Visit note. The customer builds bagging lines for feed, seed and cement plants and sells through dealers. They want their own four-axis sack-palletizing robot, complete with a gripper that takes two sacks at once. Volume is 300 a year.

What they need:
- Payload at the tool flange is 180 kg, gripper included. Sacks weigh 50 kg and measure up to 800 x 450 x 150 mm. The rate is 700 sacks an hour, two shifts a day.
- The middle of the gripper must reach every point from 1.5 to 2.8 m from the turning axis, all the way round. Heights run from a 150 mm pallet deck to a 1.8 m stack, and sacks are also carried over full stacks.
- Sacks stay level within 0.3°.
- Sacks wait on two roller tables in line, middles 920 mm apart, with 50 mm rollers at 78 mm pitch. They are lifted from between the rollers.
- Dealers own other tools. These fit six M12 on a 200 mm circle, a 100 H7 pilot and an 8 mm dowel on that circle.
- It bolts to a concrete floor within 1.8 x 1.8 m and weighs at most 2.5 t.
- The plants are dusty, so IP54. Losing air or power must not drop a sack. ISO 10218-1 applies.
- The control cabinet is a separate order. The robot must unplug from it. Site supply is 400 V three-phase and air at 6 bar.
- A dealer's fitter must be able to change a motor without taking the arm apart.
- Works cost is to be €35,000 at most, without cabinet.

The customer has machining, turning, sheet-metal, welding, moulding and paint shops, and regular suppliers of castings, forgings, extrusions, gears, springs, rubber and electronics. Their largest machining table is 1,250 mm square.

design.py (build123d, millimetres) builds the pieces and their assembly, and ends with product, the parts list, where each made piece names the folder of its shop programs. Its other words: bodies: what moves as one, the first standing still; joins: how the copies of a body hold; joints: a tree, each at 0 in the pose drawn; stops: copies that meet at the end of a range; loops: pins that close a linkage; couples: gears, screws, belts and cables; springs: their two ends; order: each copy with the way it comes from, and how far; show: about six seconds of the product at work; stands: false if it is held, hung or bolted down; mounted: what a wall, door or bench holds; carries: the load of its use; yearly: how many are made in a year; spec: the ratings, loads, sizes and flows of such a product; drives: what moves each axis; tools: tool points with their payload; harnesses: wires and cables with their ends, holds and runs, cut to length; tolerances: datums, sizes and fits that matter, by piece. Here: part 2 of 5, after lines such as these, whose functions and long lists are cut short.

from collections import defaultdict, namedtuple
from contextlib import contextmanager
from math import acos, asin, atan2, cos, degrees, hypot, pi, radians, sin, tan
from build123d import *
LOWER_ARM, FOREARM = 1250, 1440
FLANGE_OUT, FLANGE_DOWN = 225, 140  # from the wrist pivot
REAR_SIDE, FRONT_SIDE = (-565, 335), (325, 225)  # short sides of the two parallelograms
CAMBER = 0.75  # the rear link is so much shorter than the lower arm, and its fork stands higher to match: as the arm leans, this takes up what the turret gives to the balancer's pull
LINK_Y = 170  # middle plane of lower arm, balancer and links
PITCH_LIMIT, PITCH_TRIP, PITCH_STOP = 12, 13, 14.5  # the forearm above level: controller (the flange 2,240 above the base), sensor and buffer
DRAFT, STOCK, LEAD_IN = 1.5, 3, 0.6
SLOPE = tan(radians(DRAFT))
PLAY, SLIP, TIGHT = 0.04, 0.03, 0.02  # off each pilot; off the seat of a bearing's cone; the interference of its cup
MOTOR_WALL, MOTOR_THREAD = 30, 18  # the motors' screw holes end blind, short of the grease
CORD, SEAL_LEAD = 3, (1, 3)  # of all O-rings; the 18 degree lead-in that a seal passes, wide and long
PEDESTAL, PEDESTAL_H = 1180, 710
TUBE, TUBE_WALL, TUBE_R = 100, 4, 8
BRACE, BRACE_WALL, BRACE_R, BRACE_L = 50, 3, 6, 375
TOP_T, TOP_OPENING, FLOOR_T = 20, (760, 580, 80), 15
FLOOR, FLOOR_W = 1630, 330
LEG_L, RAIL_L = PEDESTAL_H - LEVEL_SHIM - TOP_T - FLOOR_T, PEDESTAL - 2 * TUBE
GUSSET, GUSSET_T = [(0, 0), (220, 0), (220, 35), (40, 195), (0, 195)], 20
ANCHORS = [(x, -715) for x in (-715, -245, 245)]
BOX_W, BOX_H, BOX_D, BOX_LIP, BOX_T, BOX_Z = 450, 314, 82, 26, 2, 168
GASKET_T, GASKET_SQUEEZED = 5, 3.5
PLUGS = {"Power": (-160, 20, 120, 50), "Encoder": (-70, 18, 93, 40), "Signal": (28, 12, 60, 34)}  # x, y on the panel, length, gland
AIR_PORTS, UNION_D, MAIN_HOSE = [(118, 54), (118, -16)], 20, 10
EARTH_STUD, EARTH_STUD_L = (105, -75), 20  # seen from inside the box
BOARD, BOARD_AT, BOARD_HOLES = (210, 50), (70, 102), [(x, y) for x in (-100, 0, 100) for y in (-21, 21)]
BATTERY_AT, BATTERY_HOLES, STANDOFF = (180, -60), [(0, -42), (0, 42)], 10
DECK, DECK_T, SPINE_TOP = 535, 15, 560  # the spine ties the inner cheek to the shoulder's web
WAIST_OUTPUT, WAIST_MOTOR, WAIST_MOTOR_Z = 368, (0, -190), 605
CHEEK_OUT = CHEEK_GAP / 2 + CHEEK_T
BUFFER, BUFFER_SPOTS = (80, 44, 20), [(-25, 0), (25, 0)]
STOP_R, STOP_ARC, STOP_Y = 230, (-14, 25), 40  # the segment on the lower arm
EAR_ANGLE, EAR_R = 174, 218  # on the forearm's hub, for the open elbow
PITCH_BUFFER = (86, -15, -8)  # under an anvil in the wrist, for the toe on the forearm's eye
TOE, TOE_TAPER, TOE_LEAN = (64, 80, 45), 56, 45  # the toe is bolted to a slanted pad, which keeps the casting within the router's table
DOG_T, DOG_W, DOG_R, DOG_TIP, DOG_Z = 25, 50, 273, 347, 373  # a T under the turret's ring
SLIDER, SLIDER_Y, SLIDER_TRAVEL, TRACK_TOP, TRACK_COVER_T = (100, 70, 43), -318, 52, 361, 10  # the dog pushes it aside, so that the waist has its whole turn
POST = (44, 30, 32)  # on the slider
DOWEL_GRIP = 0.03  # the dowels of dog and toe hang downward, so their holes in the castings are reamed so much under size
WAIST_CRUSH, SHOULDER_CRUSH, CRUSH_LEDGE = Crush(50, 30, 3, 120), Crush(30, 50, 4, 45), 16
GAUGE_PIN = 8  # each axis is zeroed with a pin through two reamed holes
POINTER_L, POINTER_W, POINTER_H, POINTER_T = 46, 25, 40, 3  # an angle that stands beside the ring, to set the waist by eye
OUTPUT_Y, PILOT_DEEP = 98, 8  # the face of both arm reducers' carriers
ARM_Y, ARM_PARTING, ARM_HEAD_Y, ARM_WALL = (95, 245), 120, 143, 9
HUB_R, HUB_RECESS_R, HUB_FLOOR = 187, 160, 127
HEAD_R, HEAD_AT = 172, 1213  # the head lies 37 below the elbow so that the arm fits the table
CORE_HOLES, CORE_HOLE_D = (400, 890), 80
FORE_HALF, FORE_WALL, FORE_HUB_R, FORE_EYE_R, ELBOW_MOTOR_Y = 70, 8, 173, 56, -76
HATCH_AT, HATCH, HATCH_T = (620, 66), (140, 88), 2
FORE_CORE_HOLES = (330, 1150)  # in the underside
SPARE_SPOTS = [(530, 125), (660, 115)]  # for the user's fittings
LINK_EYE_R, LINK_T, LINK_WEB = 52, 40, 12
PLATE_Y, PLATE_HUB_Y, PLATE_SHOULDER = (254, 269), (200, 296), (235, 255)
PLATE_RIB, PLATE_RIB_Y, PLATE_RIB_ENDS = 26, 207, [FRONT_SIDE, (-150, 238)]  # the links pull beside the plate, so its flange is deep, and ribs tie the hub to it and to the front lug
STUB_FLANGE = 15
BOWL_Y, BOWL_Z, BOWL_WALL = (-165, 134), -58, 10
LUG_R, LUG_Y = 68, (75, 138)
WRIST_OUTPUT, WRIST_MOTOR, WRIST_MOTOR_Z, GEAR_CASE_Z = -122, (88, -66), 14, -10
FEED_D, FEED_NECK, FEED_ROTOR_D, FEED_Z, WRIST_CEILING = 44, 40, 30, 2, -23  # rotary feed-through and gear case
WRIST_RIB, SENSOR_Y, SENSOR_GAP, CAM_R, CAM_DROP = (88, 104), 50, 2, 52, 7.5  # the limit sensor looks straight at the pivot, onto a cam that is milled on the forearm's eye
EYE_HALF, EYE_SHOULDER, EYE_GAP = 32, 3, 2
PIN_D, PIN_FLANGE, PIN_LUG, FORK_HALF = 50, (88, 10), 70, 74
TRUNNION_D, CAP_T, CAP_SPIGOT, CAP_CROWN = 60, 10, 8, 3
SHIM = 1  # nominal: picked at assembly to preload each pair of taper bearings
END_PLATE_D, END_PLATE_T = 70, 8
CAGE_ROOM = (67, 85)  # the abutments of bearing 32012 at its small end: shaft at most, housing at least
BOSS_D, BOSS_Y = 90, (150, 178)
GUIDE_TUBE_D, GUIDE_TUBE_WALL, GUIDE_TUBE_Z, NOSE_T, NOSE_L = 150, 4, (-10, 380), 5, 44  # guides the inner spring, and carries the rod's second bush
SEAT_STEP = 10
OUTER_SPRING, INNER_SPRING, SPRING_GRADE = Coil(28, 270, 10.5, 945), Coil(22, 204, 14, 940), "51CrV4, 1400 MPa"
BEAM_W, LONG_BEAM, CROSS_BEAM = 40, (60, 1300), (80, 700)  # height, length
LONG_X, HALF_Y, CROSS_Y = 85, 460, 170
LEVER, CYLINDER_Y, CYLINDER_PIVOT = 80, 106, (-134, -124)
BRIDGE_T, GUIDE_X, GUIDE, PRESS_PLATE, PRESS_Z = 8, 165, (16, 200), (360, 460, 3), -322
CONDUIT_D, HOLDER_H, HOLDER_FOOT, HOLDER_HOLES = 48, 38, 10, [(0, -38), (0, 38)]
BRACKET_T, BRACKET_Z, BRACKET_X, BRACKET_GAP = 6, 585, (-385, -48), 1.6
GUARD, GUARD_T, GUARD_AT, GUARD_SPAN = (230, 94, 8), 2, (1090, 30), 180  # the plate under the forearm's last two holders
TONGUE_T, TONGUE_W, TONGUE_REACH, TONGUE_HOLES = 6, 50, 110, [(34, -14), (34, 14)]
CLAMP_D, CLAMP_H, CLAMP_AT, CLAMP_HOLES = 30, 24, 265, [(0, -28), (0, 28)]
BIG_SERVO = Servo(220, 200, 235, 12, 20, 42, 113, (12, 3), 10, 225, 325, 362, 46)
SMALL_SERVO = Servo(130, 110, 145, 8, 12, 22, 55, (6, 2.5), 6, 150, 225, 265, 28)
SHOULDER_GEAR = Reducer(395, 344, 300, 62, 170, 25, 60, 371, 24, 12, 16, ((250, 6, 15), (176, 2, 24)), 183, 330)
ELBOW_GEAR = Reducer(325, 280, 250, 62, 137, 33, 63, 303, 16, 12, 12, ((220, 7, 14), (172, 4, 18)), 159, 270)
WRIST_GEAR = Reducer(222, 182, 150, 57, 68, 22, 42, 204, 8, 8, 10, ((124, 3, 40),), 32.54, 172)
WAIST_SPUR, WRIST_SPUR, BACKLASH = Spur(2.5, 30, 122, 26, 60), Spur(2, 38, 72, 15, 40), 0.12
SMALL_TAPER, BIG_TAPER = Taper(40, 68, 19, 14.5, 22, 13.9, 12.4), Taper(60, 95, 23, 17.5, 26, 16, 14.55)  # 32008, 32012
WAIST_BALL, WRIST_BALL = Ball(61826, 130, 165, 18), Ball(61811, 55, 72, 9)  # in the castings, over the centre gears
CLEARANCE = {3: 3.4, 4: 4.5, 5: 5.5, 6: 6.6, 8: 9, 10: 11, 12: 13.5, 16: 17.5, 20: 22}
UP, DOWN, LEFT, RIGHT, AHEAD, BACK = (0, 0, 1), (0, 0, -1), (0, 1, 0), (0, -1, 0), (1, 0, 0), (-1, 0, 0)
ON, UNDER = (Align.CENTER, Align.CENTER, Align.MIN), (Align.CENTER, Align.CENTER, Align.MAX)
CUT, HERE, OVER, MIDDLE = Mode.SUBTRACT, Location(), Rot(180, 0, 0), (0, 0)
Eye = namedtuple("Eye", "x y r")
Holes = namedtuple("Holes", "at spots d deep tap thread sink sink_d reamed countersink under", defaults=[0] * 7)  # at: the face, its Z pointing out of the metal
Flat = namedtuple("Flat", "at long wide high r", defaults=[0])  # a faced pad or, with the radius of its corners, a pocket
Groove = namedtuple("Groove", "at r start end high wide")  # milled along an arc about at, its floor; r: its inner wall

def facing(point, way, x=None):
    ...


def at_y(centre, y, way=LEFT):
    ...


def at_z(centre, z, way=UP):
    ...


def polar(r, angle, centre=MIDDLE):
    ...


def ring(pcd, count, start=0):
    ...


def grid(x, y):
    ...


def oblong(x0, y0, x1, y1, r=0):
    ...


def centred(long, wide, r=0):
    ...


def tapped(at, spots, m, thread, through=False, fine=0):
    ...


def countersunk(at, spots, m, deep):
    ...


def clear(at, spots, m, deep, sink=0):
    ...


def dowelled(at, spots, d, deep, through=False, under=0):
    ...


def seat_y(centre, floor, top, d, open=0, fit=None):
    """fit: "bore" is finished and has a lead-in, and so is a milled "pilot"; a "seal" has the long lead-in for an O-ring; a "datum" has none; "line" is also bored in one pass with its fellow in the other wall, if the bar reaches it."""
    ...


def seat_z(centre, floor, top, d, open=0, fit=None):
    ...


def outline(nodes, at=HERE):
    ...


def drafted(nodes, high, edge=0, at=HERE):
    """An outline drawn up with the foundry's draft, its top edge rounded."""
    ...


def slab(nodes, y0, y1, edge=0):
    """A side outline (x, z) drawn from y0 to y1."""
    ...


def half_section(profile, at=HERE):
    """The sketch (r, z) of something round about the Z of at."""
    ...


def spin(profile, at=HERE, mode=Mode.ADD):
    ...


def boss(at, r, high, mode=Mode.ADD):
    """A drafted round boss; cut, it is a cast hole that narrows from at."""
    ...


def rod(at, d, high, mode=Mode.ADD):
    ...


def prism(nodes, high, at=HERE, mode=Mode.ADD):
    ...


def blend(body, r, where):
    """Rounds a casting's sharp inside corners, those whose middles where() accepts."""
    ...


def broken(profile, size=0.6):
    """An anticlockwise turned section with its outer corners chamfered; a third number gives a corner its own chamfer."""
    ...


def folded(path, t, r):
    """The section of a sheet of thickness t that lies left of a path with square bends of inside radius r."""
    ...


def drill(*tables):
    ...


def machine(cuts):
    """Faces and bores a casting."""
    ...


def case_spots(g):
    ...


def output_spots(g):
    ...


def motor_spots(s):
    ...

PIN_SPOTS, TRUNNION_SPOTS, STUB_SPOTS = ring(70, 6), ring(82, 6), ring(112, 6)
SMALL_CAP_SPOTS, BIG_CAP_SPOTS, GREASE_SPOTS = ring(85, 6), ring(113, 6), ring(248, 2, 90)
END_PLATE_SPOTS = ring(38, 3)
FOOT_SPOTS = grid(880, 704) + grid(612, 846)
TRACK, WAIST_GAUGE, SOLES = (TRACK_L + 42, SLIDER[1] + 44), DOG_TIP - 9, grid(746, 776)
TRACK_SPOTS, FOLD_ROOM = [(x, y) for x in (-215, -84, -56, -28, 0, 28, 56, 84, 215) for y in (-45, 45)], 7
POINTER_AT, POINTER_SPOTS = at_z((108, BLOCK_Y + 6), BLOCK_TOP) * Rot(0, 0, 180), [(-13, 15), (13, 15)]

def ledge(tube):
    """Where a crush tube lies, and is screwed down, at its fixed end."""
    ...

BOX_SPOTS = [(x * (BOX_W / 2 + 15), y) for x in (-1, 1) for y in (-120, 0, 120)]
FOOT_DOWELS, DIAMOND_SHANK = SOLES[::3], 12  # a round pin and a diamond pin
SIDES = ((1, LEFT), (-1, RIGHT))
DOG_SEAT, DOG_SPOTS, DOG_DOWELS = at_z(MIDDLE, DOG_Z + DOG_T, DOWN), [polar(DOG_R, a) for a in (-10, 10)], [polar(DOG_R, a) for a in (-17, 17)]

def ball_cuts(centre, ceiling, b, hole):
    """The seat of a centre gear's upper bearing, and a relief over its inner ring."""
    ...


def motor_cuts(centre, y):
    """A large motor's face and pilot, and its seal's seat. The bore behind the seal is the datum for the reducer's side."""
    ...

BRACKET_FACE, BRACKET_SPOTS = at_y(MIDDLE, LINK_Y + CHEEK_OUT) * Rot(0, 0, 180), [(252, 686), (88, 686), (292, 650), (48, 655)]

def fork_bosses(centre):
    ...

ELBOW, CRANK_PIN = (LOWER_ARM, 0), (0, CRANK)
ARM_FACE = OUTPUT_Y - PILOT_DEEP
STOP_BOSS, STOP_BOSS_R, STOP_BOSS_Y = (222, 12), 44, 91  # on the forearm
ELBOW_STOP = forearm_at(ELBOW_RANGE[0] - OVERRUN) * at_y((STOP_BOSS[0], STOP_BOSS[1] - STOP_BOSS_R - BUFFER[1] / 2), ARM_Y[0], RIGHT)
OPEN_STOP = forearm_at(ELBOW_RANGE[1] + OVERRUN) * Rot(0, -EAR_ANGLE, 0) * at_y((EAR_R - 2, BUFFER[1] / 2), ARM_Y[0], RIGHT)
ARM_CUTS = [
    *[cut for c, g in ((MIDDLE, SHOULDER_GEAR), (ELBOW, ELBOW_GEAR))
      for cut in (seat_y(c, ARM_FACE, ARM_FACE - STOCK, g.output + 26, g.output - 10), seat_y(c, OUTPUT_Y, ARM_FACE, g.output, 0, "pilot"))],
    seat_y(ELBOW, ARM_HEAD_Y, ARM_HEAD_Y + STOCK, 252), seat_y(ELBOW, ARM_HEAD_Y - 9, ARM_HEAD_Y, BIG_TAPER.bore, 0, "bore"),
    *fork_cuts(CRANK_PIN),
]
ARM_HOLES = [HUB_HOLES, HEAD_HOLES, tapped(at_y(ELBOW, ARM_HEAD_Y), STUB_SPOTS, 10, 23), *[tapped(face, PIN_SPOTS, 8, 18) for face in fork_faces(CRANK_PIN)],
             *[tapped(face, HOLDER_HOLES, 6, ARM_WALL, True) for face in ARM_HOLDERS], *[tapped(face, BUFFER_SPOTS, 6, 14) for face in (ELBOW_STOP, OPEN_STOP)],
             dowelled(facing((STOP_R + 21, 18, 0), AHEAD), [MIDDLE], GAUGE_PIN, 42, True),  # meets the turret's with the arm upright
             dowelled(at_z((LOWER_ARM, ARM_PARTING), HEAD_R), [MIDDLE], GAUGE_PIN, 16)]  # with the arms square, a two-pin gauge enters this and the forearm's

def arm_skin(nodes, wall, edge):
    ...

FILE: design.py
def lower_arm_body():
    side_view = [Eye(0, 0, HUB_R), (330, -134, 1100), (850, -130, 2600), Eye(HEAD_AT, 0, HEAD_R), (900, 142, 2000), (625, 126, 2500), (300, 146, 1000)]
    ear = [(-140, 100, 8), (300, 100, 8), (300, 138, 8), (108, 172, 150), Eye(*CRANK_PIN, 60), (-84, 172, 90)]
    with BuildPart() as body:
        add(arm_skin(side_view, 0, 16))
        add(slab(ear, ARM_PARTING, ARM_Y[0], 6))
        add(slab(ear, ARM_PARTING, LINK_Y - EYE_HALF - 5))
        add(slab(ear, LINK_Y + EYE_HALF + 5, ARM_Y[1], 6))
        fork_bosses(CRANK_PIN)
        # the hub's recess, with its centre ring and three ribs
        spin([(0, HUB_FLOOR + 1), (HUB_RECESS_R - 3, HUB_FLOOR + 1, 8), (HUB_RECESS_R, ARM_Y[1] + 1), (0, ARM_Y[1] + 1)], at_y(MIDDLE, 0), CUT)
        spin([(38, HUB_FLOOR), (58, HUB_FLOOR), (55, 226, 5), (41, 226, 5)], at_y(MIDDLE, 0))
        for angle in (60, 180, 300):
            prism([(HUB_FLOOR, -9), (220, -6.5, 4), (220, 6.5, 4), (HUB_FLOOR, 9)], 116, Rot(0, angle, 0) * facing((47, 0, 0), AHEAD))
        blend(body, 5, lambda p: hypot(p.X, p.Z) < HUB_RECESS_R + 1 and p.Y > HUB_FLOOR)
        # the head's dish and pad
        spin([(0, ARM_HEAD_Y - 2), (138, ARM_HEAD_Y - 2, 12), (195, ARM_Y[1] + 1), (0, ARM_Y[1] + 1)], at_y(ELBOW, 0), CUT)
        boss(at_y(ELBOW, ARM_PARTING), 124, ARM_HEAD_Y + STOCK - ARM_PARTING)
        for centre, g in ((MIDDLE, SHOULDER_GEAR), (ELBOW, ELBOW_GEAR)):
            boss(at_y(centre, ARM_PARTING, RIGHT), g.output / 2 + 9, ARM_PARTING - ARM_FACE + STOCK)
            boss(at_y(centre, ARM_FACE - STOCK), g.output / 2 - STOCK, PILOT_DEEP, CUT)
        half = BUFFER[1] / 2
        revolve(half_section([(STOP_R - half + 1.2, 2, 4), (STOP_R + half - 1.2, 2, 4), (STOP_R + half + 1.3, ARM_Y[0] + 1), (STOP_R - half - 1.3, ARM_Y[0] + 1)], at_y(MIDDLE, 0) * Rot(0, 0, -STOP_ARC[1] - 1)),
                Axis.Y, STOP_ARC[1] - STOP_ARC[0] + 2)
        for angle, s in zip(STOP_ARC, (-1, 1)):  # the segment's ends are drafted
            prism([(0, -s * STOP_Y * SLOPE), (ARM_Y[0], s * (ARM_Y[0] - STOP_Y) * SLOPE), (ARM_Y[0], s * 10), (0, s * 10)][::s], 60, Rot(0, -angle, 0) * facing((STOP_R - 30, 0, 0), AHEAD), CUT)
        back = [(ELBOW_STOP.inverse() * OPEN_STOP * Pos(x, half)).position for x in (-42, 42)]
        add(drafted([*[(p.X, p.Y, 5) for p in back], (42, -half - 36, 5), (42, -half, 5), (-50, -half, 5)], 21, 3, ELBOW_STOP))  # backs the elbow's two buffers
        blend(body, 5, lambda p: p.Y < ARM_Y[0] + 1 and 180 < hypot(p.X, p.Z) < 300 and p.X > 150)
    return body.part


def lower_arm_room():
    with BuildPart() as room:
        add(arm_skin([(176, -148, 20), (330, -124, 1000), (850, -120, 2000), (1090, -147, 12), (1036, -50, 100), (1040, 55, 20), (930, 133, 20), (625, 116, 2500), (300, 136, 1000), (176, 152, 20)], ARM_WALL, 7))
        rod([at_y((x, 5), ARM_Y[0] - 60) for x in CORE_HOLES], CORE_HOLE_D, 80)
        for angle in STOP_ARC:  # a rib ties both walls behind each end of the stop segment
            add(Rot(0, -angle, 0) * slab([Eye(170, 0, 7), Eye(STOP_R + 30, 0, 7)], ARM_Y[0], ARM_Y[1]), mode=CUT)
        add(drafted(oblong(-42, -64, 42, 14, 10), 26, 6, ELBOW_STOP * Rot(0, 180, 0)), mode=CUT)  # metal behind the elbow's buffer
    return room.part


def make_lower_arm():
    with BuildPart() as arm:
        add(lower_arm_body())
        add(lower_arm_room(), mode=CUT)
        machine(ARM_CUTS)
        drill(*ARM_HOLES)
    return arm.part


# ======================================================================== Forearm: the elbow at the origin
WRIST, ELBOW_SEAT, FORE_EYE_Y, FORE_RIM = (FOREARM, 0), OUTPUT_Y - ELBOW_GEAR.seat, FORE_HALF + 2, FORE_HALF + 4
CAM_AT, CAM_CUT = at_y(WRIST, SENSOR_Y - 12), (FORE_HALF - SENSOR_Y + 12, 18)
CAM_EDGE = PITCH_TRIP + degrees(CAM_CUT[1] / 2 / (CAM_R - CAM_DROP + CAM_CUT[1] / 2))
TOE_SLANT, TOE_OUT = TOE_LEAN - PITCH_STOP, FORE_EYE_R - STOCK
TOE_PAD = Pos(FOREARM, 0, 0) * Rot(0, 90 + TOE_LEAN, 0) * Pos((BUFFER[2] - PITCH_BUFFER[2] - TOE_OUT * sin(radians(TOE_SLANT))) / cos(radians(TOE_SLANT)), 0, TOE_OUT)
TOE_SEAT, TOE_SPOTS, TOE_DOWELS = TOE_PAD * Pos(0, PITCH_BUFFER[1]), [(22, y) for y in (-27, 0, 27)], [(39, y) for y in (-14, 14)]
FORE_CUTS = [
    *[Flat(TOE_PAD * at_y((20, 10), 0, way), 120, 20, FORE_HALF, 9) for _, way in SIDES],
    # the cam, room for the sensor with the forearm hanging, and the drop at which the sensor loses the cam; the angles are the forearm's pitch
    Groove(CAM_AT, CAM_R, -122, 50, *CAM_CUT), Groove(CAM_AT, CAM_R + 9, -119, -90, *CAM_CUT), Groove(CAM_AT, CAM_R - CAM_DROP, CAM_EDGE, 45, *CAM_CUT),
    seat_y(MIDDLE, ELBOW_SEAT, ELBOW_SEAT + STOCK, ELBOW_GEAR.flange + 1, ELBOW_GEAR.pilot - 8),
    seat_y(MIDDLE, ELBOW_SEAT - 14, ELBOW_SEAT, ELBOW_GEAR.pilot, ELBOW_GEAR.pilot - 8, "seal"),
    *motor_cuts(MIDDLE, ELBOW_MOTOR_Y),
    *[cut for s in (-1, 1) for cut in (seat_y(WRIST, s * FORE_EYE_Y, s * (FORE_EYE_Y + STOCK), 92, 52), seat_y(WRIST, s * 36, s * FORE_EYE_Y, BIG_TAPER.bore, 52, "line"))],
]
FORE_HOLDERS = [at_y((x, z), -FORE_HALF, RIGHT) * Rot(0, 0, turn) for x, z, turn in ((228, 118, -90), (500, 62, 0))]
GUARD_FACE, GUARD_SPOTS = at_y(GUARD_AT, -FORE_HALF, RIGHT) * Rot(0, 0, -5), grid(GUARD_SPAN, 2 * HOLDER_HOLES[1][1])
HATCH_FACE, HATCH_SPOTS = at_y(HATCH_AT, FORE_HALF), grid(HATCH[0] - 16, HATCH[1] - 16)
FORE_PORTS = tapped(at_y(MIDDLE, ELBOW_MOTOR_Y, RIGHT), GREASE_SPOTS, 10, MOTOR_WALL, True)
FORE_HOLES = [tapped(at_y(MIDDLE, ELBOW_SEAT), case_spots(ELBOW_GEAR), 12, 23), tapped(at_y(MIDDLE, ELBOW_MOTOR_Y, RIGHT), motor_spots(BIG_SERVO), 12, MOTOR_THREAD),
              FORE_PORTS, tapped(HATCH_FACE, HATCH_SPOTS, 5, FORE_WALL, True), *[tapped(face, HOLDER_HOLES, 6, FORE_WALL + 1, True) for face in FORE_HOLDERS],
              tapped(GUARD_FACE, GUARD_SPOTS, 6, FORE_WALL + 1, True), tapped(at_y(MIDDLE, -FORE_HALF, RIGHT), SPARE_SPOTS, 8, FORE_WALL, True),
              dowelled(facing((-FORE_HUB_R, 20, 0), BACK), [MIDDLE], GAUGE_PIN, 12), tapped(TOE_SEAT, TOE_SPOTS, 12, 19), dowelled(TOE_SEAT, TOE_DOWELS, 16, 23, under=DOWEL_GRIP)]


def forearm_body():
    side_view = [Eye(0, 0, FORE_HUB_R - 2), (430, -8, 700), (900, -20, 5000), Eye(*WRIST, FORE_EYE_R), (540, 162, 6000)]
    ear = [(128, -62, 6), (160, -79, 4), (EAR_R - 3, -13, 6), (EAR_R, 2, 6), (128, 2, 6)]
    pad = [(-2, STOCK, 1), (-2, -12, 3), (75, -62, 3), (TOE[0] + 3, STOCK, 3)]
    y, r, flange = ELBOW_MOTOR_Y, ELBOW_GEAR.pilot / 2 - STOCK, ELBOW_GEAR.flange / 2
    with BuildPart() as body:
        for s, way in SIDES:
            add(slab(side_view, 0, s * FORE_HALF, 12))
            boss(at_y(WRIST, s * 60, way), 43, FORE_EYE_Y + STOCK - 60)
        spin([(0, y - STOCK), (148, y - STOCK), (149, y + 3), (FORE_HUB_R - 1.9, y + 3, 8), (FORE_HUB_R, 0), (FORE_HUB_R - 1.9, FORE_RIM), (0, FORE_RIM)], at_y(MIDDLE, 0))
        spin([(0, FORE_HALF - 2), (STOP_BOSS_R + 0.3, FORE_HALF - 2), (STOP_BOSS_R - 0.3, STOP_BOSS_Y, 4), (0, STOP_BOSS_Y)], at_y(STOP_BOSS, 0))
        blend(body, 5, lambda p: FORE_HUB_R + 2 < hypot(p.X, p.Z) < 300)
        add(slab([Eye(230, -2, 7), Eye(230, 18, 7)], STOP_BOSS_Y + 1, 81), mode=CUT)
        for side in (-20, STOP_BOSS_Y):
            add(Rot(0, -EAR_ANGLE, 0) * slab(ear, 0, side, 2))
        for s in (-1, 1):
            add(TOE_PAD * slab(pad, 0, PITCH_BUFFER[1] + s * (TOE[1] / 2 + 1)))
        # the stepped elbow bore
        spin([(0, y - 4), (34, y - 4), (33.1, y + MOTOR_WALL), (r - 2.4, y + MOTOR_WALL, 4), (r, ELBOW_SEAT + STOCK), (flange + 1.5, ELBOW_SEAT + STOCK), (flange + 3, STOP_BOSS_Y + 1), (0, STOP_BOSS_Y + 1)], at_y(MIDDLE, 0), CUT)
    return body.part


def forearm_room():
    side_view = [(176, -100, 12), (430, 1, 700), (900, -11, 5000), (1384, -42, 12), (1384, 53, 12), (540, 153, 5000), (110, 159, 8), (176, 60, 120)]
    with BuildPart() as room:
        for s in (-1, 1):
            add(slab(side_view, 0, s * (FORE_HALF - FORE_WALL), 5))
        prism(oblong(-52, -26, 52, 26, 10), 70, HATCH_FACE * Pos(0, 0, -20))
        rod([at_z((x, 0), -130) for x in FORE_CORE_HOLES], 50, 140)
    return room.part


def forearm_eye_core():
    with BuildPart() as core:
        spin([(0, -110), (26, -110), (26, -38), (32, -38), (32, 38), (26, 38), (26, 110), (0, 110)], at_y(WRIST, 0))
    return core.part


def make_forearm():
    with BuildPart() as arm:
        add(forearm_body())
        add([forearm_room(), forearm_eye_core()], mode=CUT)
        machine(FORE_CUTS)
        drill(*FORE_HOLES)
    return arm.part


# ======================================================================== Levelling links and elbow plate
def eye_cuts(centre):
    return [cut for s in (-1, 1) for cut in (seat_y(centre, s * EYE_HALF, s * (EYE_HALF + STOCK), 2 * LINK_EYE_R + 4, 58),
                                             seat_y(centre, s * EYE_SHOULDER, s * EYE_HALF, SMALL_TAPER.outside - TIGHT, 58, "bore"))]


def grease_way(centre, angle):
    """From the rim of an eye to the gap between its two bearings."""
    return tapped(Pos(centre[0], 0, centre[1]) * Rot(0, 90 - angle, 0) * Pos(0, 0, LINK_EYE_R), [MIDDLE], 6, 8)._replace(deep=LINK_EYE_R - 28)


REAR_LINK = LOWER_ARM - CAMBER
TOP_EYE = (REAR_LINK, 0)
REAR_LINK_CUTS, UPPER_LINK_CUTS = eye_cuts(MIDDLE) + eye_cuts(TOP_EYE), eye_cuts(MIDDLE) + eye_cuts(WRIST)
REAR_LINK_HOLES = [tapped(at_y(TOP_EYE, -EYE_HALF, RIGHT), SMALL_CAP_SPOTS, 6, 14), grease_way(MIDDLE, 110), grease_way(TOP_EYE, 70)]
UPPER_LINK_HOLES = [tapped(at_y(MIDDLE, -EYE_HALF, RIGHT), SMALL_CAP_SPOTS, 6, 14), tapped(at_y(WRIST, EYE_HALF), SMALL_CAP_SPOTS, 6, 14), grease_way(MIDDLE, 135), grease_way(WRIST, 45)]


def link_body(far, side_view, panels, thick=LINK_T):
    with BuildPart() as body:
        for s, way in SIDES:
            add(slab(side_view, 0, s * thick / 2, 5))
            for panel in panels:
                add(slab(panel, s * thick / 2, s * LINK_WEB / 2, 8), mode=CUT)
        r, high = LINK_EYE_R, EYE_HALF + STOCK
        for centre in {MIDDLE, far}:
            spin([(0, -high), (r - 1, -high), (r, 0), (r - 1, high), (0, high)], at_y(centre, 0))
            spin([(0, -high), (31, -high), (30, 0), (31, high), (0, high)], at_y(centre, 0), CUT)
        blend(body, 6, lambda p: abs(p.Y) > thick / 2 - 6)
    return body.part


def rear_link_body():
    """Bowed backward, to clear the balancer and its fork when the arm leans forward."""
    middle = REAR_LINK / 2
    panel = [Eye(185, 48, 31), (430, 77, 1000), Eye(555, 116, 37), (420, 144, 1000)]
    other = [Eye(REAR_LINK - n.x, n.y, n.r) if isinstance(n, Eye) else (REAR_LINK - n[0], *n[1:]) for n in reversed(panel)]
    return link_body(TOP_EYE, [Eye(0, 0, 46), (middle, 103, 1290), Eye(*TOP_EYE, 46), (middle, 221, 1350)], [panel, other])

def upper_link_body():
    side_view = [Eye(0, 0, 50), (140, -37, 600), (FOREARM - 140, -37, 600), Eye(*WRIST, 50), (FOREARM - 140, 37, 600), (140, 37, 600)]
    return link_body(WRIST, side_view, [[Eye(190, 0, 22), Eye(FOREARM - 190, 0, 22)]])


def make_rear_link():
    with BuildPart() as link:
        add(rear_link_body())
        machine(REAR_LINK_CUTS)
        drill(*REAR_LINK_HOLES)
    return link.part


def make_upper_link():
    with BuildPart() as link:
        add(upper_link_body())
        machine(UPPER_LINK_CUTS)
        drill(*UPPER_LINK_HOLES)
    return link.part


def lug_cuts(centre, hand):
    """A lug beside a link's eye, on its left (1) or right (-1), faced and bored for a pin."""
    near = LINK_Y + hand * (EYE_HALF + EYE_GAP)
    far, middle = near + hand * PIN_LUG, near + hand * PIN_LUG / 2
    return [cut for y, s in ((near, -hand), (far, hand)) for cut in (seat_y(centre, y, y + s * STOCK, 110, 42), seat_y(centre, middle - s, y, PIN_D, 42, "line"))]


def lug_face(centre, hand):
    return at_y(centre, LINK_Y + hand * (EYE_HALF + EYE_GAP + PIN_LUG), LEFT if hand > 0 else RIGHT)


PLATE_CUTS = [
    *lug_cuts(REAR_SIDE, 1), *lug_cuts(FRONT_SIDE, 1),
    seat_y(MIDDLE, PLATE_HUB_Y[0], PLATE_HUB_Y[0] - STOCK, 140, 84), seat_y(MIDDLE, PLATE_SHOULDER[0], PLATE_HUB_Y[0], BIG_TAPER.outside - TIGHT, 84, "bore"),
    seat_y(MIDDLE, PLATE_HUB_Y[1], PLATE_HUB_Y[1] + STOCK, 140, 84), seat_y(MIDDLE, PLATE_SHOULDER[1], PLATE_HUB_Y[1], BIG_TAPER.outside - TIGHT, 84, "bore"),
]
PLATE_HOLES = [tapped(at_y(MIDDLE, PLATE_HUB_Y[1]), BIG_CAP_SPOTS, 6, 14), *[tapped(lug_face(c, 1), PIN_SPOTS, 8, 18) for c in (REAR_SIDE, FRONT_SIDE)]]


def elbow_plate_body():
    side_view = [Eye(0, 0, 88), Eye(*FRONT_SIDE, 55), (-60, 222, 1400), Eye(*REAR_SIDE, 55), (-300, 128, 2000)]
    parting, low, high, near = PLATE_Y[0], PLATE_HUB_Y[0] - STOCK, PLATE_HUB_Y[1] + STOCK, LINK_Y + EYE_HALF + EYE_GAP - STOCK
    r = PLATE_RIB / 2
    with BuildPart() as body:
        add(slab(side_view, parting, PLATE_Y[1], 8))
        for x, z in PLATE_RIB_ENDS:  # each starts inside the hub
            add(slab([Eye(*polar(40, degrees(atan2(z, x))), r), Eye(x, z, r)], parting, PLATE_RIB_Y, 5))
        blend(body, 6, lambda p: p.Y > PLATE_RIB_Y + 5)
        add(slab([Eye(-526, 358, r), (-60, 221 - PLATE_RIB, 1400 + PLATE_RIB), Eye(291, 255, r), (-60, 221, 1400)], parting, PLATE_RIB_Y, 5))  # flange along the top edge
        spin([(0, low), (66, low), (67.5, parting), (86, parting), (84, 280, 6), (67, 280, 3), (66, high), (0, high)], at_y(MIDDLE, 0))
        spin([(0, low), (44.5, low), (43, parting), (44.2, high), (0, high)], at_y(MIDDLE, 0), CUT)
        far = near + PIN_LUG + 2 * STOCK
        for centre in (REAR_SIDE, FRONT_SIDE):
            spin([(0, near), (51.5, near), (53, parting), (47, parting), (46, far), (0, far)], at_y(centre, 0))
            spin([(0, near), (22.5, near), (21, parting), (21.7, far), (0, far)], at_y(centre, 0), CUT)
        blend(body, 4, lambda p: hypot(p.X, p.Z) < 100)
    return body.part


def make_elbow_plate():
    with BuildPart() as plate:
        add(elbow_plate_body())
        machine(PLATE_CUTS)
        drill(*PLATE_HOLES)
    return plate.part


# ======================================================================== Wrist housing: the forearm's pivot at the origin
FLANGE = (FLANGE_OUT, 0)
MOTOR_4, WRIST_SEAT = (FLANGE_OUT + WRIST_MOTOR[0], WRIST_MOTOR[1]), WRIST_OUTPUT + WRIST_GEAR.seat
FEED_TURN, FLANGE_GAUGE = 53, polar(120.5, 45)
FEED_PAD, FEED_SPOTS = at_z(FLANGE, FEED_Z) * Rot(0, 0, FEED_TURN), ring(66, 2, FEED_TURN)
WRIST_CUTS = [
    seat_z(FLANGE, WRIST_SEAT, WRIST_SEAT - STOCK, 266, WRIST_GEAR.pilot - 8), seat_z(FLANGE, WRIST_SEAT + 14, WRIST_SEAT, WRIST_GEAR.pilot, WRIST_GEAR.pilot - 8, "seal"),
    *ball_cuts(FLANGE, WRIST_CEILING, WRIST_BALL, 36),
    seat_z(FLANGE, FEED_Z + STOCK + 1, WRIST_CEILING + WRIST_BALL.wide + 1, FEED_D, 36, "bore"), Flat(FEED_PAD, 84, 50, STOCK), seat_z(FLANGE, FEED_Z - 4, FEED_Z, FEED_D, 36, "seal"),
    Flat(at_z(MOTOR_4, WRIST_MOTOR_Z), 130, 130, STOCK), seat_z(MOTOR_4, WRIST_MOTOR_Z - 5, WRIST_MOTOR_Z, SMALL_SERVO.spigot, 92, "pilot"),
    *[cut for s in (-1, 1) for cut in (seat_y(MIDDLE, s * LUG_Y[1], s * (LUG_Y[1] + (2 - s) * STOCK), 2 * LUG_R + 2, 88), seat_y(MIDDLE, s * (LUG_Y[0] - 1), s * LUG_Y[1], BIG_TAPER.outside - TIGHT, 88, "line"))],
    *lug_cuts(FRONT_SIDE, -1),
]
WRIST_HOLDER = at_y((225, 2), BOWL_Y[0], RIGHT)
SENSOR_HOLE = tapped(facing((WRIST_RIB[0], SENSOR_Y, 0), BACK), [MIDDLE], 12, WRIST_RIB[1] - WRIST_RIB[0], True, fine=1)
SENSOR_AT, ANVIL_HOLES = facing((WRIST_RIB[1], SENSOR_Y, 0), AHEAD), tapped(facing(PITCH_BUFFER, DOWN, LEFT), BUFFER_SPOTS, 6, 14)
WRIST_PORTS = tapped(at_z(FLANGE, GEAR_CASE_Z), [polar(66, 120), polar(66, 190)], 10, GEAR_CASE_Z - WRIST_CEILING, True)
WRIST_HOLES = [
    tapped(at_z(FLANGE, WRIST_SEAT, DOWN), case_spots(WRIST_GEAR), 8, 17), tapped(at_z(MOTOR_4, WRIST_MOTOR_Z), motor_spots(SMALL_SERVO), 8, 16),
    *[tapped(at_y(MIDDLE, s * LUG_Y[1], way), BIG_CAP_SPOTS, 6, 14) for s, way in SIDES], tapped(lug_face(FRONT_SIDE, -1), PIN_SPOTS, 8, 18),
    tapped(WRIST_HOLDER, HOLDER_HOLES, 6, BOWL_WALL, True), tapped(at_z(FLANGE, FEED_Z), FEED_SPOTS, 5, 7.5), WRIST_PORTS,
    dowelled(at_z(FLANGE, 0) * at_z(FLANGE_GAUGE, WRIST_SEAT, DOWN), [MIDDLE], GAUGE_PIN, BOWL_Z + BOWL_WALL - WRIST_SEAT, True),
]


def bowl(wall):
    plan = lambda front: [(20 - wall, -132 + wall), (150, BOWL_Y[0] + wall, 200), (front - wall, BOWL_Y[0] + wall, 80 - wall), (front - wall, BOWL_Y[1] - wall, 120 - wall), (20 - wall, BOWL_Y[1] - wall)]
    with BuildPart() as shape:
        loft([outline(plan(400), at_z(MIDDLE, BOWL_Z + wall)), outline(plan(432), at_z(MIDDLE, 240 + wall))], ruled=True)
        fillet([e for e in shape.faces().sort_by(Axis.Z)[0].edges() if e.center().X > 25], 16 - wall)
    return shape.part


def wrist_housing_body():
    frame = [Eye(0, 0, 56), (290, -52, 15), (290, 130, 10), Eye(*FRONT_SIDE, 50), (130, 205, 700)]
    window = [Eye(92, 48, 28), (272, 20, 62), Eye(252, 166, 20), (160, 142, 500)]
    rim = Plane(origin=(60, BOWL_Y[0], 32), z_dir=(-0.15, -0.42, 1))
    with BuildPart() as body:
        add(bowl(0))
        add(bowl(BOWL_WALL), mode=CUT)
        split(bisect_by=rim, keep=Keep.BOTTOM)
        prism(oblong(0, 0, 200, 300), 60, at_y(MIDDLE, 150, RIGHT), CUT)
        add(slab(frame, 104, BOWL_Y[1] + 1, 6))
        add(slab(window, BOWL_Y[1] + 2, 100), mode=CUT)
        prism(oblong(-20, -LUG_Y[0] - 3, 84, LUG_Y[0] + 3, 12), 60, at_z(MIDDLE, BOWL_Z - 10), CUT)  # room for the forearm
        for s, way in SIDES:
            boss(at_y(MIDDLE, s * LUG_Y[0], way), LUG_R, LUG_Y[1] + STOCK - LUG_Y[0])
        rod(at_y(MIDDLE, -150), 88, 300, CUT)
        lug = lug_face(FRONT_SIDE, -1) * Pos(0, 0, STOCK) * OVER
        boss(lug, 53, PIN_LUG + 2 * STOCK)
        rod(lug, 42, PIN_LUG + 2 * STOCK, CUT)
        blend(body, 6, lambda p: p.Z > 165 and p.X > 275 and abs(p.Y - 104) < 1 and hypot(p.X - FRONT_SIDE[0], p.Z - FRONT_SIDE[1]) < 55)
        # a rib from wall to wall carries the sensor, and the anvil over the way of the forearm's toe
        (x, y, z), half = PITCH_BUFFER, BUFFER[0] / 2 + 6
        prism(oblong(WRIST_RIB[0], -145, WRIST_RIB[1], 106), 68, at_z(MIDDLE, BOWL_Z + 8))
        prism(oblong(60, y - half, x + 25, y + half), 70, at_z(MIDDLE, z - 70), CUT)
        prism([(x - 23, z, 1), (x + 25, z), (x + 25, -52), (125, -52), (144, -14), (108, 28, 8), (87, 28, 8)], 2 * half, at_y(MIDDLE, y + half, RIGHT))
        # gear case and motor seat
        spin([(0, WRIST_SEAT - STOCK), (129, WRIST_SEAT - STOCK), (130, BOWL_Z + 9), (114, BOWL_Z + 9), (100, GEAR_CASE_Z, 8), (50, GEAR_CASE_Z, 3), (48, FEED_Z - 1, 3), (0, FEED_Z - 1)], at_z(FLANGE, 0))
        prism(oblong(-64, -64, 64, 64, 18), WRIST_MOTOR_Z + STOCK - BOWL_Z - 5, at_z(MOTOR_4, BOWL_Z + 5))
        prism(centred(82, 50, 16), STOCK + 2, FEED_PAD * Pos(0, 0, -2))
        r, ceiling = WRIST_GEAR.pilot / 2 - STOCK, WRIST_CEILING
        spin([(0, WRIST_SEAT - 4), (r, WRIST_SEAT - 4), (r - 1.5, ceiling, 4), (18, ceiling), (18, FEED_Z + 4), (0, FEED_Z + 4)], at_z(FLANGE, 0), CUT)
        spin([(0, -56), (9, -56, 2), (13, -52, 2), (46, -52, 3), (48, WRIST_MOTOR_Z + 4), (0, WRIST_MOTOR_Z + 4)], at_z(MOTOR_4, 0), CUT)
    return body.part


def make_wrist_housing():
    with BuildPart() as housing:
        add(wrist_housing_body())
        machine(WRIST_CUTS)
        drill(*WRIST_HOLES, SENSOR_HOLE, ANVIL_HOLES)
    return housing.part


# ======================================================================== Pedestal
def box_tube(size, wall, r, long):
    with BuildPart() as tube:
        with BuildSketch():
            RectangleRounded(size, size, r)
            RectangleRounded(size - 2 * wall, size - 2 * wall, r - wall, mode=CUT)
        extrude(amount=long / 2, both=True)
    return tube.part


VENT = 8  # lets the welded tubes breathe
LEG_VENT, RAIL_VENT, BRACE_VENT = (Holes(at_y(MIDDLE, size / 2), [MIDDLE], VENT, wall) for size, wall in ((TUBE, TUBE_WALL), (TUBE, TUBE_WALL), (BRACE, BRACE_WALL)))


def make_pedestal_leg():
    with BuildPart() as leg:
        add(box_tube(TUBE, TUBE_WALL, TUBE_R, LEG_L))
        drill(LEG_VENT)
    return leg.part


def make_pedestal_rail():
    with BuildPart() as rail:
        add(box_tube(TUBE, TUBE_WALL, TUBE_R, RAIL_L))
        drill(RAIL_VENT)
    return rail.part


def make_pedestal_brace():
    with BuildPart() as brace:
        add(box_tube(BRACE, BRACE_WALL, BRACE_R, BRACE_L + 2 * BRACE))
        for s in (-1, 1):
            split(bisect_by=Plane(origin=(0, 0, s * BRACE_L / 2), z_dir=(-1, 0, -s)))
        drill(BRACE_VENT)
    return brace.part


TOP_PLATE = oblong(-PEDESTAL / 2, -PEDESTAL / 2, PEDESTAL / 2, PEDESTAL / 2, TUBE_R)
TOP_HOLES = [tapped(at_z(MIDDLE, TOP_T), FOOT_SPOTS, 20, TOP_T, True), *[dowelled(at_z(MIDDLE, TOP_T), [spot], d, TOP_T, True) for spot, d in zip(FOOT_DOWELS, (16, DIAMOND_SHANK))]]
FLOOR_PLATE, ANCHOR_HOLES = oblong(-FLOOR / 2, -FLOOR / 2, FLOOR / 2 - FLOOR_W, FLOOR_W - FLOOR / 2), clear(at_z(MIDDLE, FLOOR_T), ANCHORS, 20, FLOOR_T)


def plate(nodes, t, *holes):
    with BuildPart() as piece:
        prism(nodes, t)
        if holes:
            drill(*holes)
    return piece.part


def opening(spots, d, t):
    return Holes(at_z(MIDDLE, t), spots, d, t)


def make_top_plate():
    with BuildPart() as top:
        prism(TOP_PLATE, TOP_T)
        prism(centred(*TOP_OPENING), TOP_T, mode=CUT)
        drill(*TOP_HOLES)
    return top.part


def make_floor_plate():
    return plate(FLOOR_PLATE, FLOOR_T, ANCHOR_HOLES)


def make_gusset():
    return plate(GUSSET, GUSSET_T)


# ======================================================================== Stops
DOG_SIDE = [(DOG_TIP, DOG_W / 2, 3), (DOG_R + 23, DOG_W / 2, 6), (276, 108, 10), (236, 96, 10)]
DOG = [*DOG_SIDE, (DOG_R - 17, 0, 200), *[(x, -y, r) for x, y, r in reversed(DOG_SIDE)]]
DOG_HOLES = [clear(at_z(MIDDLE, DOG_T), DOG_SPOTS, 12, DOG_T, 12.5), dowelled(at_z(MIDDLE, DOG_T), DOG_DOWELS, 20, DOG_T, True),  # the dowels take the blow
             dowelled(at_z(MIDDLE, DOG_T), [(WAIST_GAUGE, 0)], GAUGE_PIN, DOG_T, True)]
SLIDER_H = SLIDER[2] + POST[2]
POST_FOOT, POST_OUTLINE = at_z(MIDDLE, SLIDER_H / 2 - POST[2]), centred(*POST[:2], 14)
TRACK_COVER, TRACK_SLOT, TRACK_COVER_HOLES = centred(*TRACK, 12), centred(320, POST[1] + 1.5, 15), countersunk(at_z(MIDDLE, TRACK_COVER_T), TRACK_SPOTS, 8, TRACK_COVER_T)
POINTER_HOLES = clear(at_z(MIDDLE, POINTER_T), POINTER_SPOTS, 5, POINTER_T)


def make_stop_dog():
    return plate(DOG, DOG_T, *DOG_HOLES)


def make_stop_slider():
    with BuildPart() as slider:
        with Locations(POST_FOOT):
            Box(*SLIDER, align=UNDER)
        prism(POST_OUTLINE, POST[2], POST_FOOT)
    return slider.part


TOE_HOLES = [clear(at_z(MIDDLE, TOE[2]), TOE_SPOTS, 12, TOE[2], 26), dowelled(at_z(MIDDLE, 0, DOWN), TOE_DOWELS, 16, 24, True)]  # screws of class 12.9; the dowels take the shear


def make_pitch_toe():
    """It stands 150 kN, the elbow drive's peak torque."""
    long, wide, high = TOE
    with BuildPart() as toe:
        prism([(0, 0), (long, 0), (long - high * tan(radians(TOE_TAPER)), high), (-high * tan(radians(TOE_SLANT)), high)], wide, at_y(MIDDLE, wide / 2, RIGHT))
        drill(*TOE_HOLES)
    return toe.part


def crush_holes(tube):
    """The screw's hole, and over it the one for its head, at which the first fold starts."""
    return [clear(ledge(tube) * OVER, [MIDDLE], 5, tube.wall), Holes(ledge(tube) * Pos(0, 0, tube.high), [MIDDLE], 9.5, tube.wall)]


def crush_tube(tube):
    with BuildPart() as piece:
        with BuildSketch():
            RectangleRounded(tube.high, tube.wide, 2 * tube.wall)
            RectangleRounded(tube.high - 2 * tube.wall, tube.wide - 2 * tube.wall, tube.wall, mode=CUT)
        extrude(amount=tube.long)
        drill(*crush_holes(tube))
    return piece.part


def make_waist_crush_tube():
    return crush_tube(WAIST_CRUSH)


def make_shoulder_crush_tube():
    return crush_tube(SHOULDER_CRUSH)


def make_stop_cover():
    with BuildPart() as cover:
        prism(TRACK_COVER, TRACK_COVER_T)
        prism(TRACK_SLOT, TRACK_COVER_T, mode=CUT)
        drill(TRACK_COVER_HOLES)
    return cover.part


def make_waist_pointer():
    with BuildPart() as pointer:
        prism([(0, 0), (POINTER_W, 0), (POINTER_W, POINTER_T), (POINTER_T, POINTER_T), (POINTER_T, POINTER_H), (0, POINTER_H)], POINTER_L, facing((-POINTER_L / 2, 0, 0), AHEAD))
        drill(POINTER_HOLES)
    return pointer.part


# ======================================================================== Sheet metal and board
# The connector box: its panel's outer face on z = 0, its sides toward +Z; seen from inside, x runs the other way.
BOX_SECTION = [(-BOX_W / 2 - BOX_LIP, BOX_D - BOX_T), (-BOX_W / 2, BOX_D - BOX_T), (-BOX_W / 2, 0), (BOX_W / 2, 0), (BOX_W / 2, BOX_D - BOX_T), (BOX_W / 2 + BOX_LIP, BOX_D - BOX_T)]
PLUG_CUTOUTS = [oblong(-x - 17.5, y - long / 2 + 5, -x + 17.5, y + long / 2 - 5, 2) for x, y, long, _ in PLUGS.values()]  # for rectangular housings of sizes 24B, 16B and 6B
PLUG_SPOTS = [(-x + i, y + j) for x, y, long, _ in PLUGS.values() for i, j in grid(32, long + 10)]
STANDOFF_SPOTS = [(-BOARD_AT[0] + x, BOARD_AT[1] + y) for x, y in BOARD_HOLES] + [(-BATTERY_AT[0] + x, BATTERY_AT[1] + y) for x, y in BATTERY_HOLES]
BOX_OPENINGS = [opening(STANDOFF_SPOTS, 4.2, BOX_T), opening(PLUG_SPOTS, CLEARANCE[4], BOX_T), opening([(-x, y) for x, y in AIR_PORTS], UNION_D + 0.5, BOX_T), opening([EARTH_STUD], 6, BOX_T)]
BOX_LIP_HOLES = clear(at_z(MIDDLE, BOX_D - BOX_T, DOWN), BOX_SPOTS, 6, BOX_T)


def make_connector_box():
    with BuildPart() as box:
        extrude(outline(folded(BOX_SECTION, BOX_T, BOX_T), Plane.XZ.location), BOX_H / 2, both=True)
        for cutout in PLUG_CUTOUTS:
            prism(cutout, BOX_T, mode=CUT)
        drill(BOX_LIP_HOLES, *BOX_OPENINGS)
    return box.part


END_HALF, END_L, END_LIP = BOX_W / 2 - BOX_T, BOX_D - BOX_T, 22
GASKET, GASKET_OPENING = centred(BOX_W + 2 * BOX_LIP, BOX_H - 4, 8), centred(BOX_W - 20, BOX_H - 2 * END_LIP, 12)


def make_box_end():
    """Welded into the box all round; its lip lies on the gasket."""
    with BuildPart() as box_end:
        prism([(0, -END_HALF, BOX_T), (END_L / 2, -END_HALF), (END_L / 2, END_HALF), (0, END_HALF, BOX_T)], BOX_T)
        extrude(outline(folded([(END_L / 2, 0), (END_L, 0), (END_L, END_LIP)], BOX_T, BOX_T), Plane.XZ.location), END_HALF, both=True)
    return box_end.part


def make_box_gasket():
    with BuildPart() as gasket:
        prism(GASKET, GASKET_T)
        prism(GASKET_OPENING, GASKET_T, mode=CUT)
        drill(opening(BOX_SPOTS, BOX_LIP_HOLES.d, GASKET_T))
    return gasket.part


# The conduit bracket lies on the outer cheek, x running back; its tail is bent in behind the turret.
BRACKET_BEND, BRACKET_TAIL = -BRACKET_X[0] - 2 * BRACKET_T, 112
BRACKET = [(30, 500, 3), (66, 500, 3), (66, 562, 4), (270, 562, 4), (295, 537, 4), (BRACKET_BEND, 537), (BRACKET_BEND, 633), (310, 633, 4), (310, 700, 3), (238, 700, 3), (238, 672, 3), (274, 672, 4),
           (274, 608, 4), (66, 608, 4), (66, 672, 4), (102, 672, 3), (102, 700, 3), (30, 700, 3)]
BRACKET_HOLDERS = [facing((-BRACKET_X[0], BRACKET_Z, 24 - BRACKET_TAIL), AHEAD, UP), at_z((-BRACKET_X[1], BRACKET_Z), BRACKET_T) * Rot(0, 0, 180)]
BRACKET_HOLES = clear(at_z(MIDDLE, BRACKET_T), BRACKET_SPOTS, 6, BRACKET_T)
BRACKET_TAPPED = [tapped(face, HOLDER_HOLES, 6, BRACKET_T, True) for face in BRACKET_HOLDERS]


def make_conduit_bracket():
    with BuildPart() as bracket:
        prism(BRACKET, BRACKET_T)
        prism(folded([(BRACKET_BEND - 10, 0), (BRACKET_BEND + BRACKET_T, 0), (BRACKET_BEND + BRACKET_T, -BRACKET_TAIL)], BRACKET_T, BRACKET_T), 96, at_y(MIDDLE, BRACKET_Z + 48, RIGHT))
        drill(BRACKET_HOLES, *BRACKET_TAPPED)
    return bracket.part


TONGUE_FOOT, TONGUE_FIXING = 46, clear(at_z(MIDDLE, TONGUE_T), TONGUE_HOLES, 6, TONGUE_T)
TONGUE_HEAD = [(TONGUE_W / 2, CLAMP_AT - 22, 20), (TONGUE_REACH + 40, CLAMP_AT - 22, 8), (TONGUE_REACH + 40, CLAMP_AT + 18, 8), (-TONGUE_W / 2, CLAMP_AT + 18, 30)]
TONGUE_FACE = facing((TONGUE_T, TONGUE_REACH, CLAMP_AT), AHEAD, UP)
TONGUE_TAPPED = tapped(TONGUE_FACE, CLAMP_HOLES, 6, TONGUE_T, True)
GUARD_HOLES = clear(at_z(MIDDLE, GUARD_T), GUARD_SPOTS, 6, GUARD_T)


def make_cable_tongue():
    """Holds the harness high over the hollow waist, so that a long straight run takes the twist."""
    with BuildPart() as tongue:
        extrude(outline(folded([(0, TONGUE_FOOT), (0, 0), (TONGUE_FOOT, 0)], TONGUE_T, TONGUE_T), Plane.XZ.location), TONGUE_W / 2, both=True)
        prism([(-TONGUE_W / 2, TONGUE_FOOT), (TONGUE_W / 2, TONGUE_FOOT), *TONGUE_HEAD], TONGUE_T, Plane.YZ.location)
        drill(TONGUE_FIXING, TONGUE_TAPPED)
    return tongue.part


def make_conduit_plate():
    return plate(centred(*GUARD), GUARD_T, GUARD_HOLES)


HATCH_OUTLINE, HATCH_HOLES = oblong(-HATCH[0] / 2, -HATCH[1] / 2, HATCH[0] / 2, HATCH[1] / 2, 8), clear(at_z(MIDDLE, HATCH_T), HATCH_SPOTS, 5, HATCH_T)


def make_forearm_cover():
    return plate(HATCH_OUTLINE, HATCH_T, HATCH_HOLES)


BOARD_T = 1.6
BOARD_OUTLINE, BOARD_FIXING = oblong(-BOARD[0] / 2, -BOARD[1] / 2, BOARD[0] / 2, BOARD[1] / 2), opening(BOARD_HOLES, 3.2, BOARD_T)


def make_encoder_board():
    """Joins the four encoders to their plug and backs them up from the battery."""
    return plate(BOARD_OUTLINE, BOARD_T, BOARD_FIXING)


# ======================================================================== Turned pieces: sections (r, z); a flange bears on z = 0
def flanged(steps, flange=PIN_FLANGE, bore=0):
    """steps: (diameter, how far its end lies below the flange), from the tip up."""
    section = [(bore / 2, -steps[0][1])]
    for (d, end), (_, start) in zip(steps, [*steps[1:], (0, 0)]):
        section += [(d / 2, -end), (d / 2, -start)]
    return section + [(flange[0] / 2, 0), (flange[0] / 2, flange[1], 1.5), (bore / 2, flange[1])]


BEARING_PAIR = 2 * (SMALL_TAPER.wide + EYE_SHOULDER)
EYE_MOUTH = EYE_HALF - BEARING_PAIR / 2
PIN_SHOULDER, FORK_SHOULDER = PIN_LUG + EYE_GAP + EYE_MOUTH, FORK_HALF - BEARING_PAIR / 2
PIN_END = PIN_SHOULDER + BEARING_PAIR + SHIM
STUB_SHOULDER, STUB_END = (y - ARM_HEAD_Y for y in (PLATE_SHOULDER[0] - BIG_TAPER.wide, PLATE_SHOULDER[1] + BIG_TAPER.wide + SHIM))
SMALL_SEAT, BIG_SEAT, SEAL_LAND, WRIST_BEARING_Y = SMALL_TAPER.bore - SLIP, BIG_TAPER.bore - SLIP, 75, LUG_Y[1] - CAP_SPIGOT - SHIM
WRIST_SHAFT_L, WRIST_SPACER_L = 2 * WRIST_BEARING_Y - 0.3, WRIST_BEARING_Y - BIG_TAPER.wide - FORE_EYE_Y  # the end plate squeezes cones, spacers and forearm against the shaft's head
TUBE_BORE, TUBE_TOP, TOOL_T, TOOL_PILOT, TOOL_SKIRT = 88, SPINE_TOP + 2 - WAIST_OUTPUT, WRIST_OUTPUT + FLANGE_DOWN, 100, 56
TRUNNION_SHOULDER, JOURNAL_D = CHEEK_OUT + 2 - BOSS_Y[1] - 1, PIN_D - 0.08
FORK_TIP, SLEEVE_L, SLEEVE_DEEP, CAP_ROOF = 36, FORK_SHOULDER - SHIM, 48, 8
CYLINDER_EYE, PIVOT_SPIGOT = 40, 20  # ISO 15552 rear eye MP4, bore 63
PIVOT_SPACER, PIVOT_END = (CROSS_Y - BEAM_W / 2 - CYLINDER_Y + s * (CYLINDER_EYE / 2 + 0.2) for s in (-1, 1))
NOSE_SPIGOT = GUIDE_TUBE_D - 2 * GUIDE_TUBE_WALL - 0.5


def sleeve(bore, d, z0, z1):
    return [(bore / 2, z0), (d / 2, z0), (d / 2, z1), (bore / 2, z1)]


def cap(d, bore, spigot, inside, crown=0):
    top = [(bore / 2 - 1, CAP_T), (bore / 2 - 1 - crown, CAP_T + crown)] if crown else []
    return [(0, CAP_T - CAP_ROOF), (inside / 2, CAP_T - CAP_ROOF), (inside / 2, -spigot), (bore / 2 - 0.06, -spigot), (bore / 2 - 0.06, 0), (d / 2, 0), (d / 2, CAP_T, 1.5), *top, (0, CAP_T + crown)]


def eased(section):
    """A cone leads the lip seal onto a pin's shoulder."""
    k, (r, z) = next((k, p) for k, p in enumerate(section) if 2 * p[0] == PIN_D - PLAY)
    return [*section[:k], (r - 1, z), (r, z + 2), *section[k + 1:]]


def pinion_blank(servo, spur):
    tip, end = spur.module * (spur.pinion + 2) / 2, servo.reach + 2
    return [(servo.shaft / 2, 8), (spur.hub / 2, 8), (spur.hub / 2, end - spur.wide), (tip, end - spur.wide), (tip, end), (servo.shaft / 2, end)]

SECTIONS = {name: broken(section) for name, section in {
    "link_pin": eased(flanged([(SMALL_SEAT, PIN_END), (PIN_D - PLAY, PIN_SHOULDER)])),
    "fork_pin": eased(flanged([(FORK_TIP - PLAY, 2 * FORK_HALF - 6), (SMALL_SEAT, FORK_SHOULDER + BEARING_PAIR - 1), (PIN_D - PLAY, FORK_SHOULDER)])),
    "fork_sleeve": eased([(0, SLEEVE_DEEP - SLEEVE_L), (FORK_TIP / 2, SLEEVE_DEEP - SLEEVE_L), (FORK_TIP / 2, -SLEEVE_L), *flanged([(PIN_D - PLAY, SLEEVE_L)])[1:]]),
    "trunnion": flanged([(JOURNAL_D, TRUNNION_SHOULDER + 26), (TRUNNION_D - PLAY, TRUNNION_SHOULDER)], (102, CAP_T)),
    "link_cap": cap(101, SMALL_TAPER.outside, 5, 61),
    "hub_cap": cap(129, BIG_TAPER.outside, CAP_SPIGOT, CAGE_ROOM[1], CAP_CROWN),
    "elbow_stub": flanged([(BIG_TAPER.bore - PLAY, 8)])[:3] + [(70, 0), (70, STUB_FLANGE), (SEAL_LAND / 2, STUB_FLANGE), (SEAL_LAND / 2, STUB_SHOULDER - 3), (SEAL_LAND / 2 - 1.5, STUB_SHOULDER),
                                                               (BIG_SEAT / 2, STUB_SHOULDER), (BIG_SEAT / 2, STUB_END), (0, STUB_END)],
    "wrist_shaft": flanged([(BIG_SEAT, WRIST_SHAFT_L)], (CAGE_ROOM[0], END_PLATE_T)),
    "wrist_spacer": [(BIG_TAPER.bore / 2 + 0.02, 0), (SEAL_LAND / 2 - 1.5, 0), (SEAL_LAND / 2, 3), (SEAL_LAND / 2, WRIST_SPACER_L), (BIG_TAPER.bore / 2 + 0.02, WRIST_SPACER_L)],
    "cable_tube": [(TUBE_BORE / 2, -36, 3), (50.04, -36, 1.5), (50.04, 0), (54, 0), (54, 8), (50.04, 8), (50.04, TUBE_TOP - 6), (48.5, TUBE_TOP), (TUBE_BORE / 2, TUBE_TOP, 3)],
    "tool_flange": [(FEED_ROTOR_D / 2, 6), (TOOL_PILOT / 2, 6), (TOOL_PILOT / 2, 0), (127, 0, 1.5), (127, TOOL_SKIRT), (114, TOOL_SKIRT), (114, TOOL_T + 5), (WRIST_GEAR.output / 2, TOOL_T + 5),
                    (WRIST_GEAR.output / 2, TOOL_T), (FEED_ROTOR_D / 2 + SEAL_LEAD[0], TOOL_T), (FEED_ROTOR_D / 2, TOOL_T - SEAL_LEAD[1])],
    "waist_pinion": pinion_blank(BIG_SERVO, WAIST_SPUR),
    "wrist_pinion": pinion_blank(SMALL_SERVO, WRIST_SPUR),
    "trunnion_boss": sleeve(50, BOSS_D - 0.2, *BOSS_Y),
    "spring_seat": [(11, -16), (OUTER_SPRING.outer / 2 - 1, -16), (OUTER_SPRING.outer / 2 - 1, 0), (OUTER_SPRING.outer / 2 - OUTER_SPRING.wire - 1, 0), (OUTER_SPRING.outer / 2 - OUTER_SPRING.wire - 1, SEAT_STEP),
                    (INNER_SPRING.outer / 2 - INNER_SPRING.wire - 1, SEAT_STEP), (INNER_SPRING.outer / 2 - INNER_SPRING.wire - 1, 2 * SEAT_STEP), (11, 2 * SEAT_STEP)],
    "guide_nose": [(20, -NOSE_T), (GUIDE_TUBE_D / 2, -NOSE_T, 3), (GUIDE_TUBE_D / 2, 0), (NOSE_SPIGOT / 2, 0), (NOSE_SPIGOT / 2, NOSE_T), (30, NOSE_T), (30, NOSE_L - NOSE_T), (20, NOSE_L - NOSE_T)],
    "cylinder_pivot": [(5.5, 0.1 - BEAM_W), (PIVOT_SPIGOT / 2 - 0.04, 0.1 - BEAM_W), (PIVOT_SPIGOT / 2 - 0.04, 0), (17, 0), (17, PIVOT_SPACER), (7.97, PIVOT_SPACER), (7.97, PIVOT_END), (5.5, PIVOT_END)],
    "guide_bush": flanged([(22.08, BRIDGE_T)], (30, 30), GUIDE[0] + 0.1),
}.items()}
PIN_HOLES, TRUNNION_HOLES = (clear(at_z(MIDDLE, CAP_T), spots, 8, CAP_T, 5) for spots in (PIN_SPOTS, TRUNNION_SPOTS))
LINK_CAP_HOLES, HUB_CAP_HOLES = (clear(at_z(MIDDLE, CAP_T), spots, 6, CAP_T, 6) for spots in (SMALL_CAP_SPOTS, BIG_CAP_SPOTS))
STUB_HOLES = clear(at_z(MIDDLE, STUB_FLANGE), STUB_SPOTS, 10, STUB_FLANGE)
STUB_END_HOLES, WRIST_SHAFT_HOLES = (tapped(at, END_PLATE_SPOTS, 8, 19) for at in (at_z(MIDDLE, STUB_END), at_z(MIDDLE, -WRIST_SHAFT_L, DOWN)))
END_PLATE_HOLES, PIN_END_HOLE = countersunk(at_z(MIDDLE, END_PLATE_T), END_PLATE_SPOTS, 8, END_PLATE_T), tapped(at_z(MIDDLE, -PIN_END, DOWN), [MIDDLE], 10, 22)
PULLER_HOLE, HUB_CAP_NIPPLE = tapped(at_z(MIDDLE, CAP_T), [MIDDLE], 10, 15), tapped(at_z(MIDDLE, CAP_T + CAP_CROWN), [MIDDLE], 6, CAP_ROOF + CAP_CROWN, True)
TOOL_SPOTS, TOOL_DOWEL = ring(200, 6, 30), [(100, 0)]  # tool flange: six M12 and a dowel of 8 on a 200 circle, pilot 100 H7
TOOL_HOLES = [clear(at_z(MIDDLE, 0, DOWN), output_spots(WRIST_GEAR), 10, TOOL_T, 10.5), tapped(at_z(MIDDLE, 0, DOWN), TOOL_SPOTS, 12, TOOL_T + 5, True),
              dowelled(at_z(MIDDLE, 0, DOWN), TOOL_DOWEL, 8, 12), tapped(at_z(MIDDLE, 6, DOWN), [(-27, 0)], 10, TOOL_T - 6, True)]  # the last drains the reducer
TOOL_GAUGE = dowelled(at_z(FLANGE_GAUGE, TOOL_SKIRT), [MIDDLE], GAUGE_PIN, 10)
FEED_DRIVE = dowelled(at_z(MIDDLE, TOOL_T), [(19.5, 0)], 3, 5)  # takes the feed-through's drive pin


def turned_and_drilled(name, *holes):
    with BuildPart() as piece:
        spin(SECTIONS[name])
        drill(*holes)
    return piece.part


def make_link_pin():
    return turned_and_drilled("link_pin", PIN_HOLES, PULLER_HOLE, PIN_END_HOLE)


def make_fork_pin():
    return turned_and_drilled("fork_pin", PIN_HOLES, PULLER_HOLE)
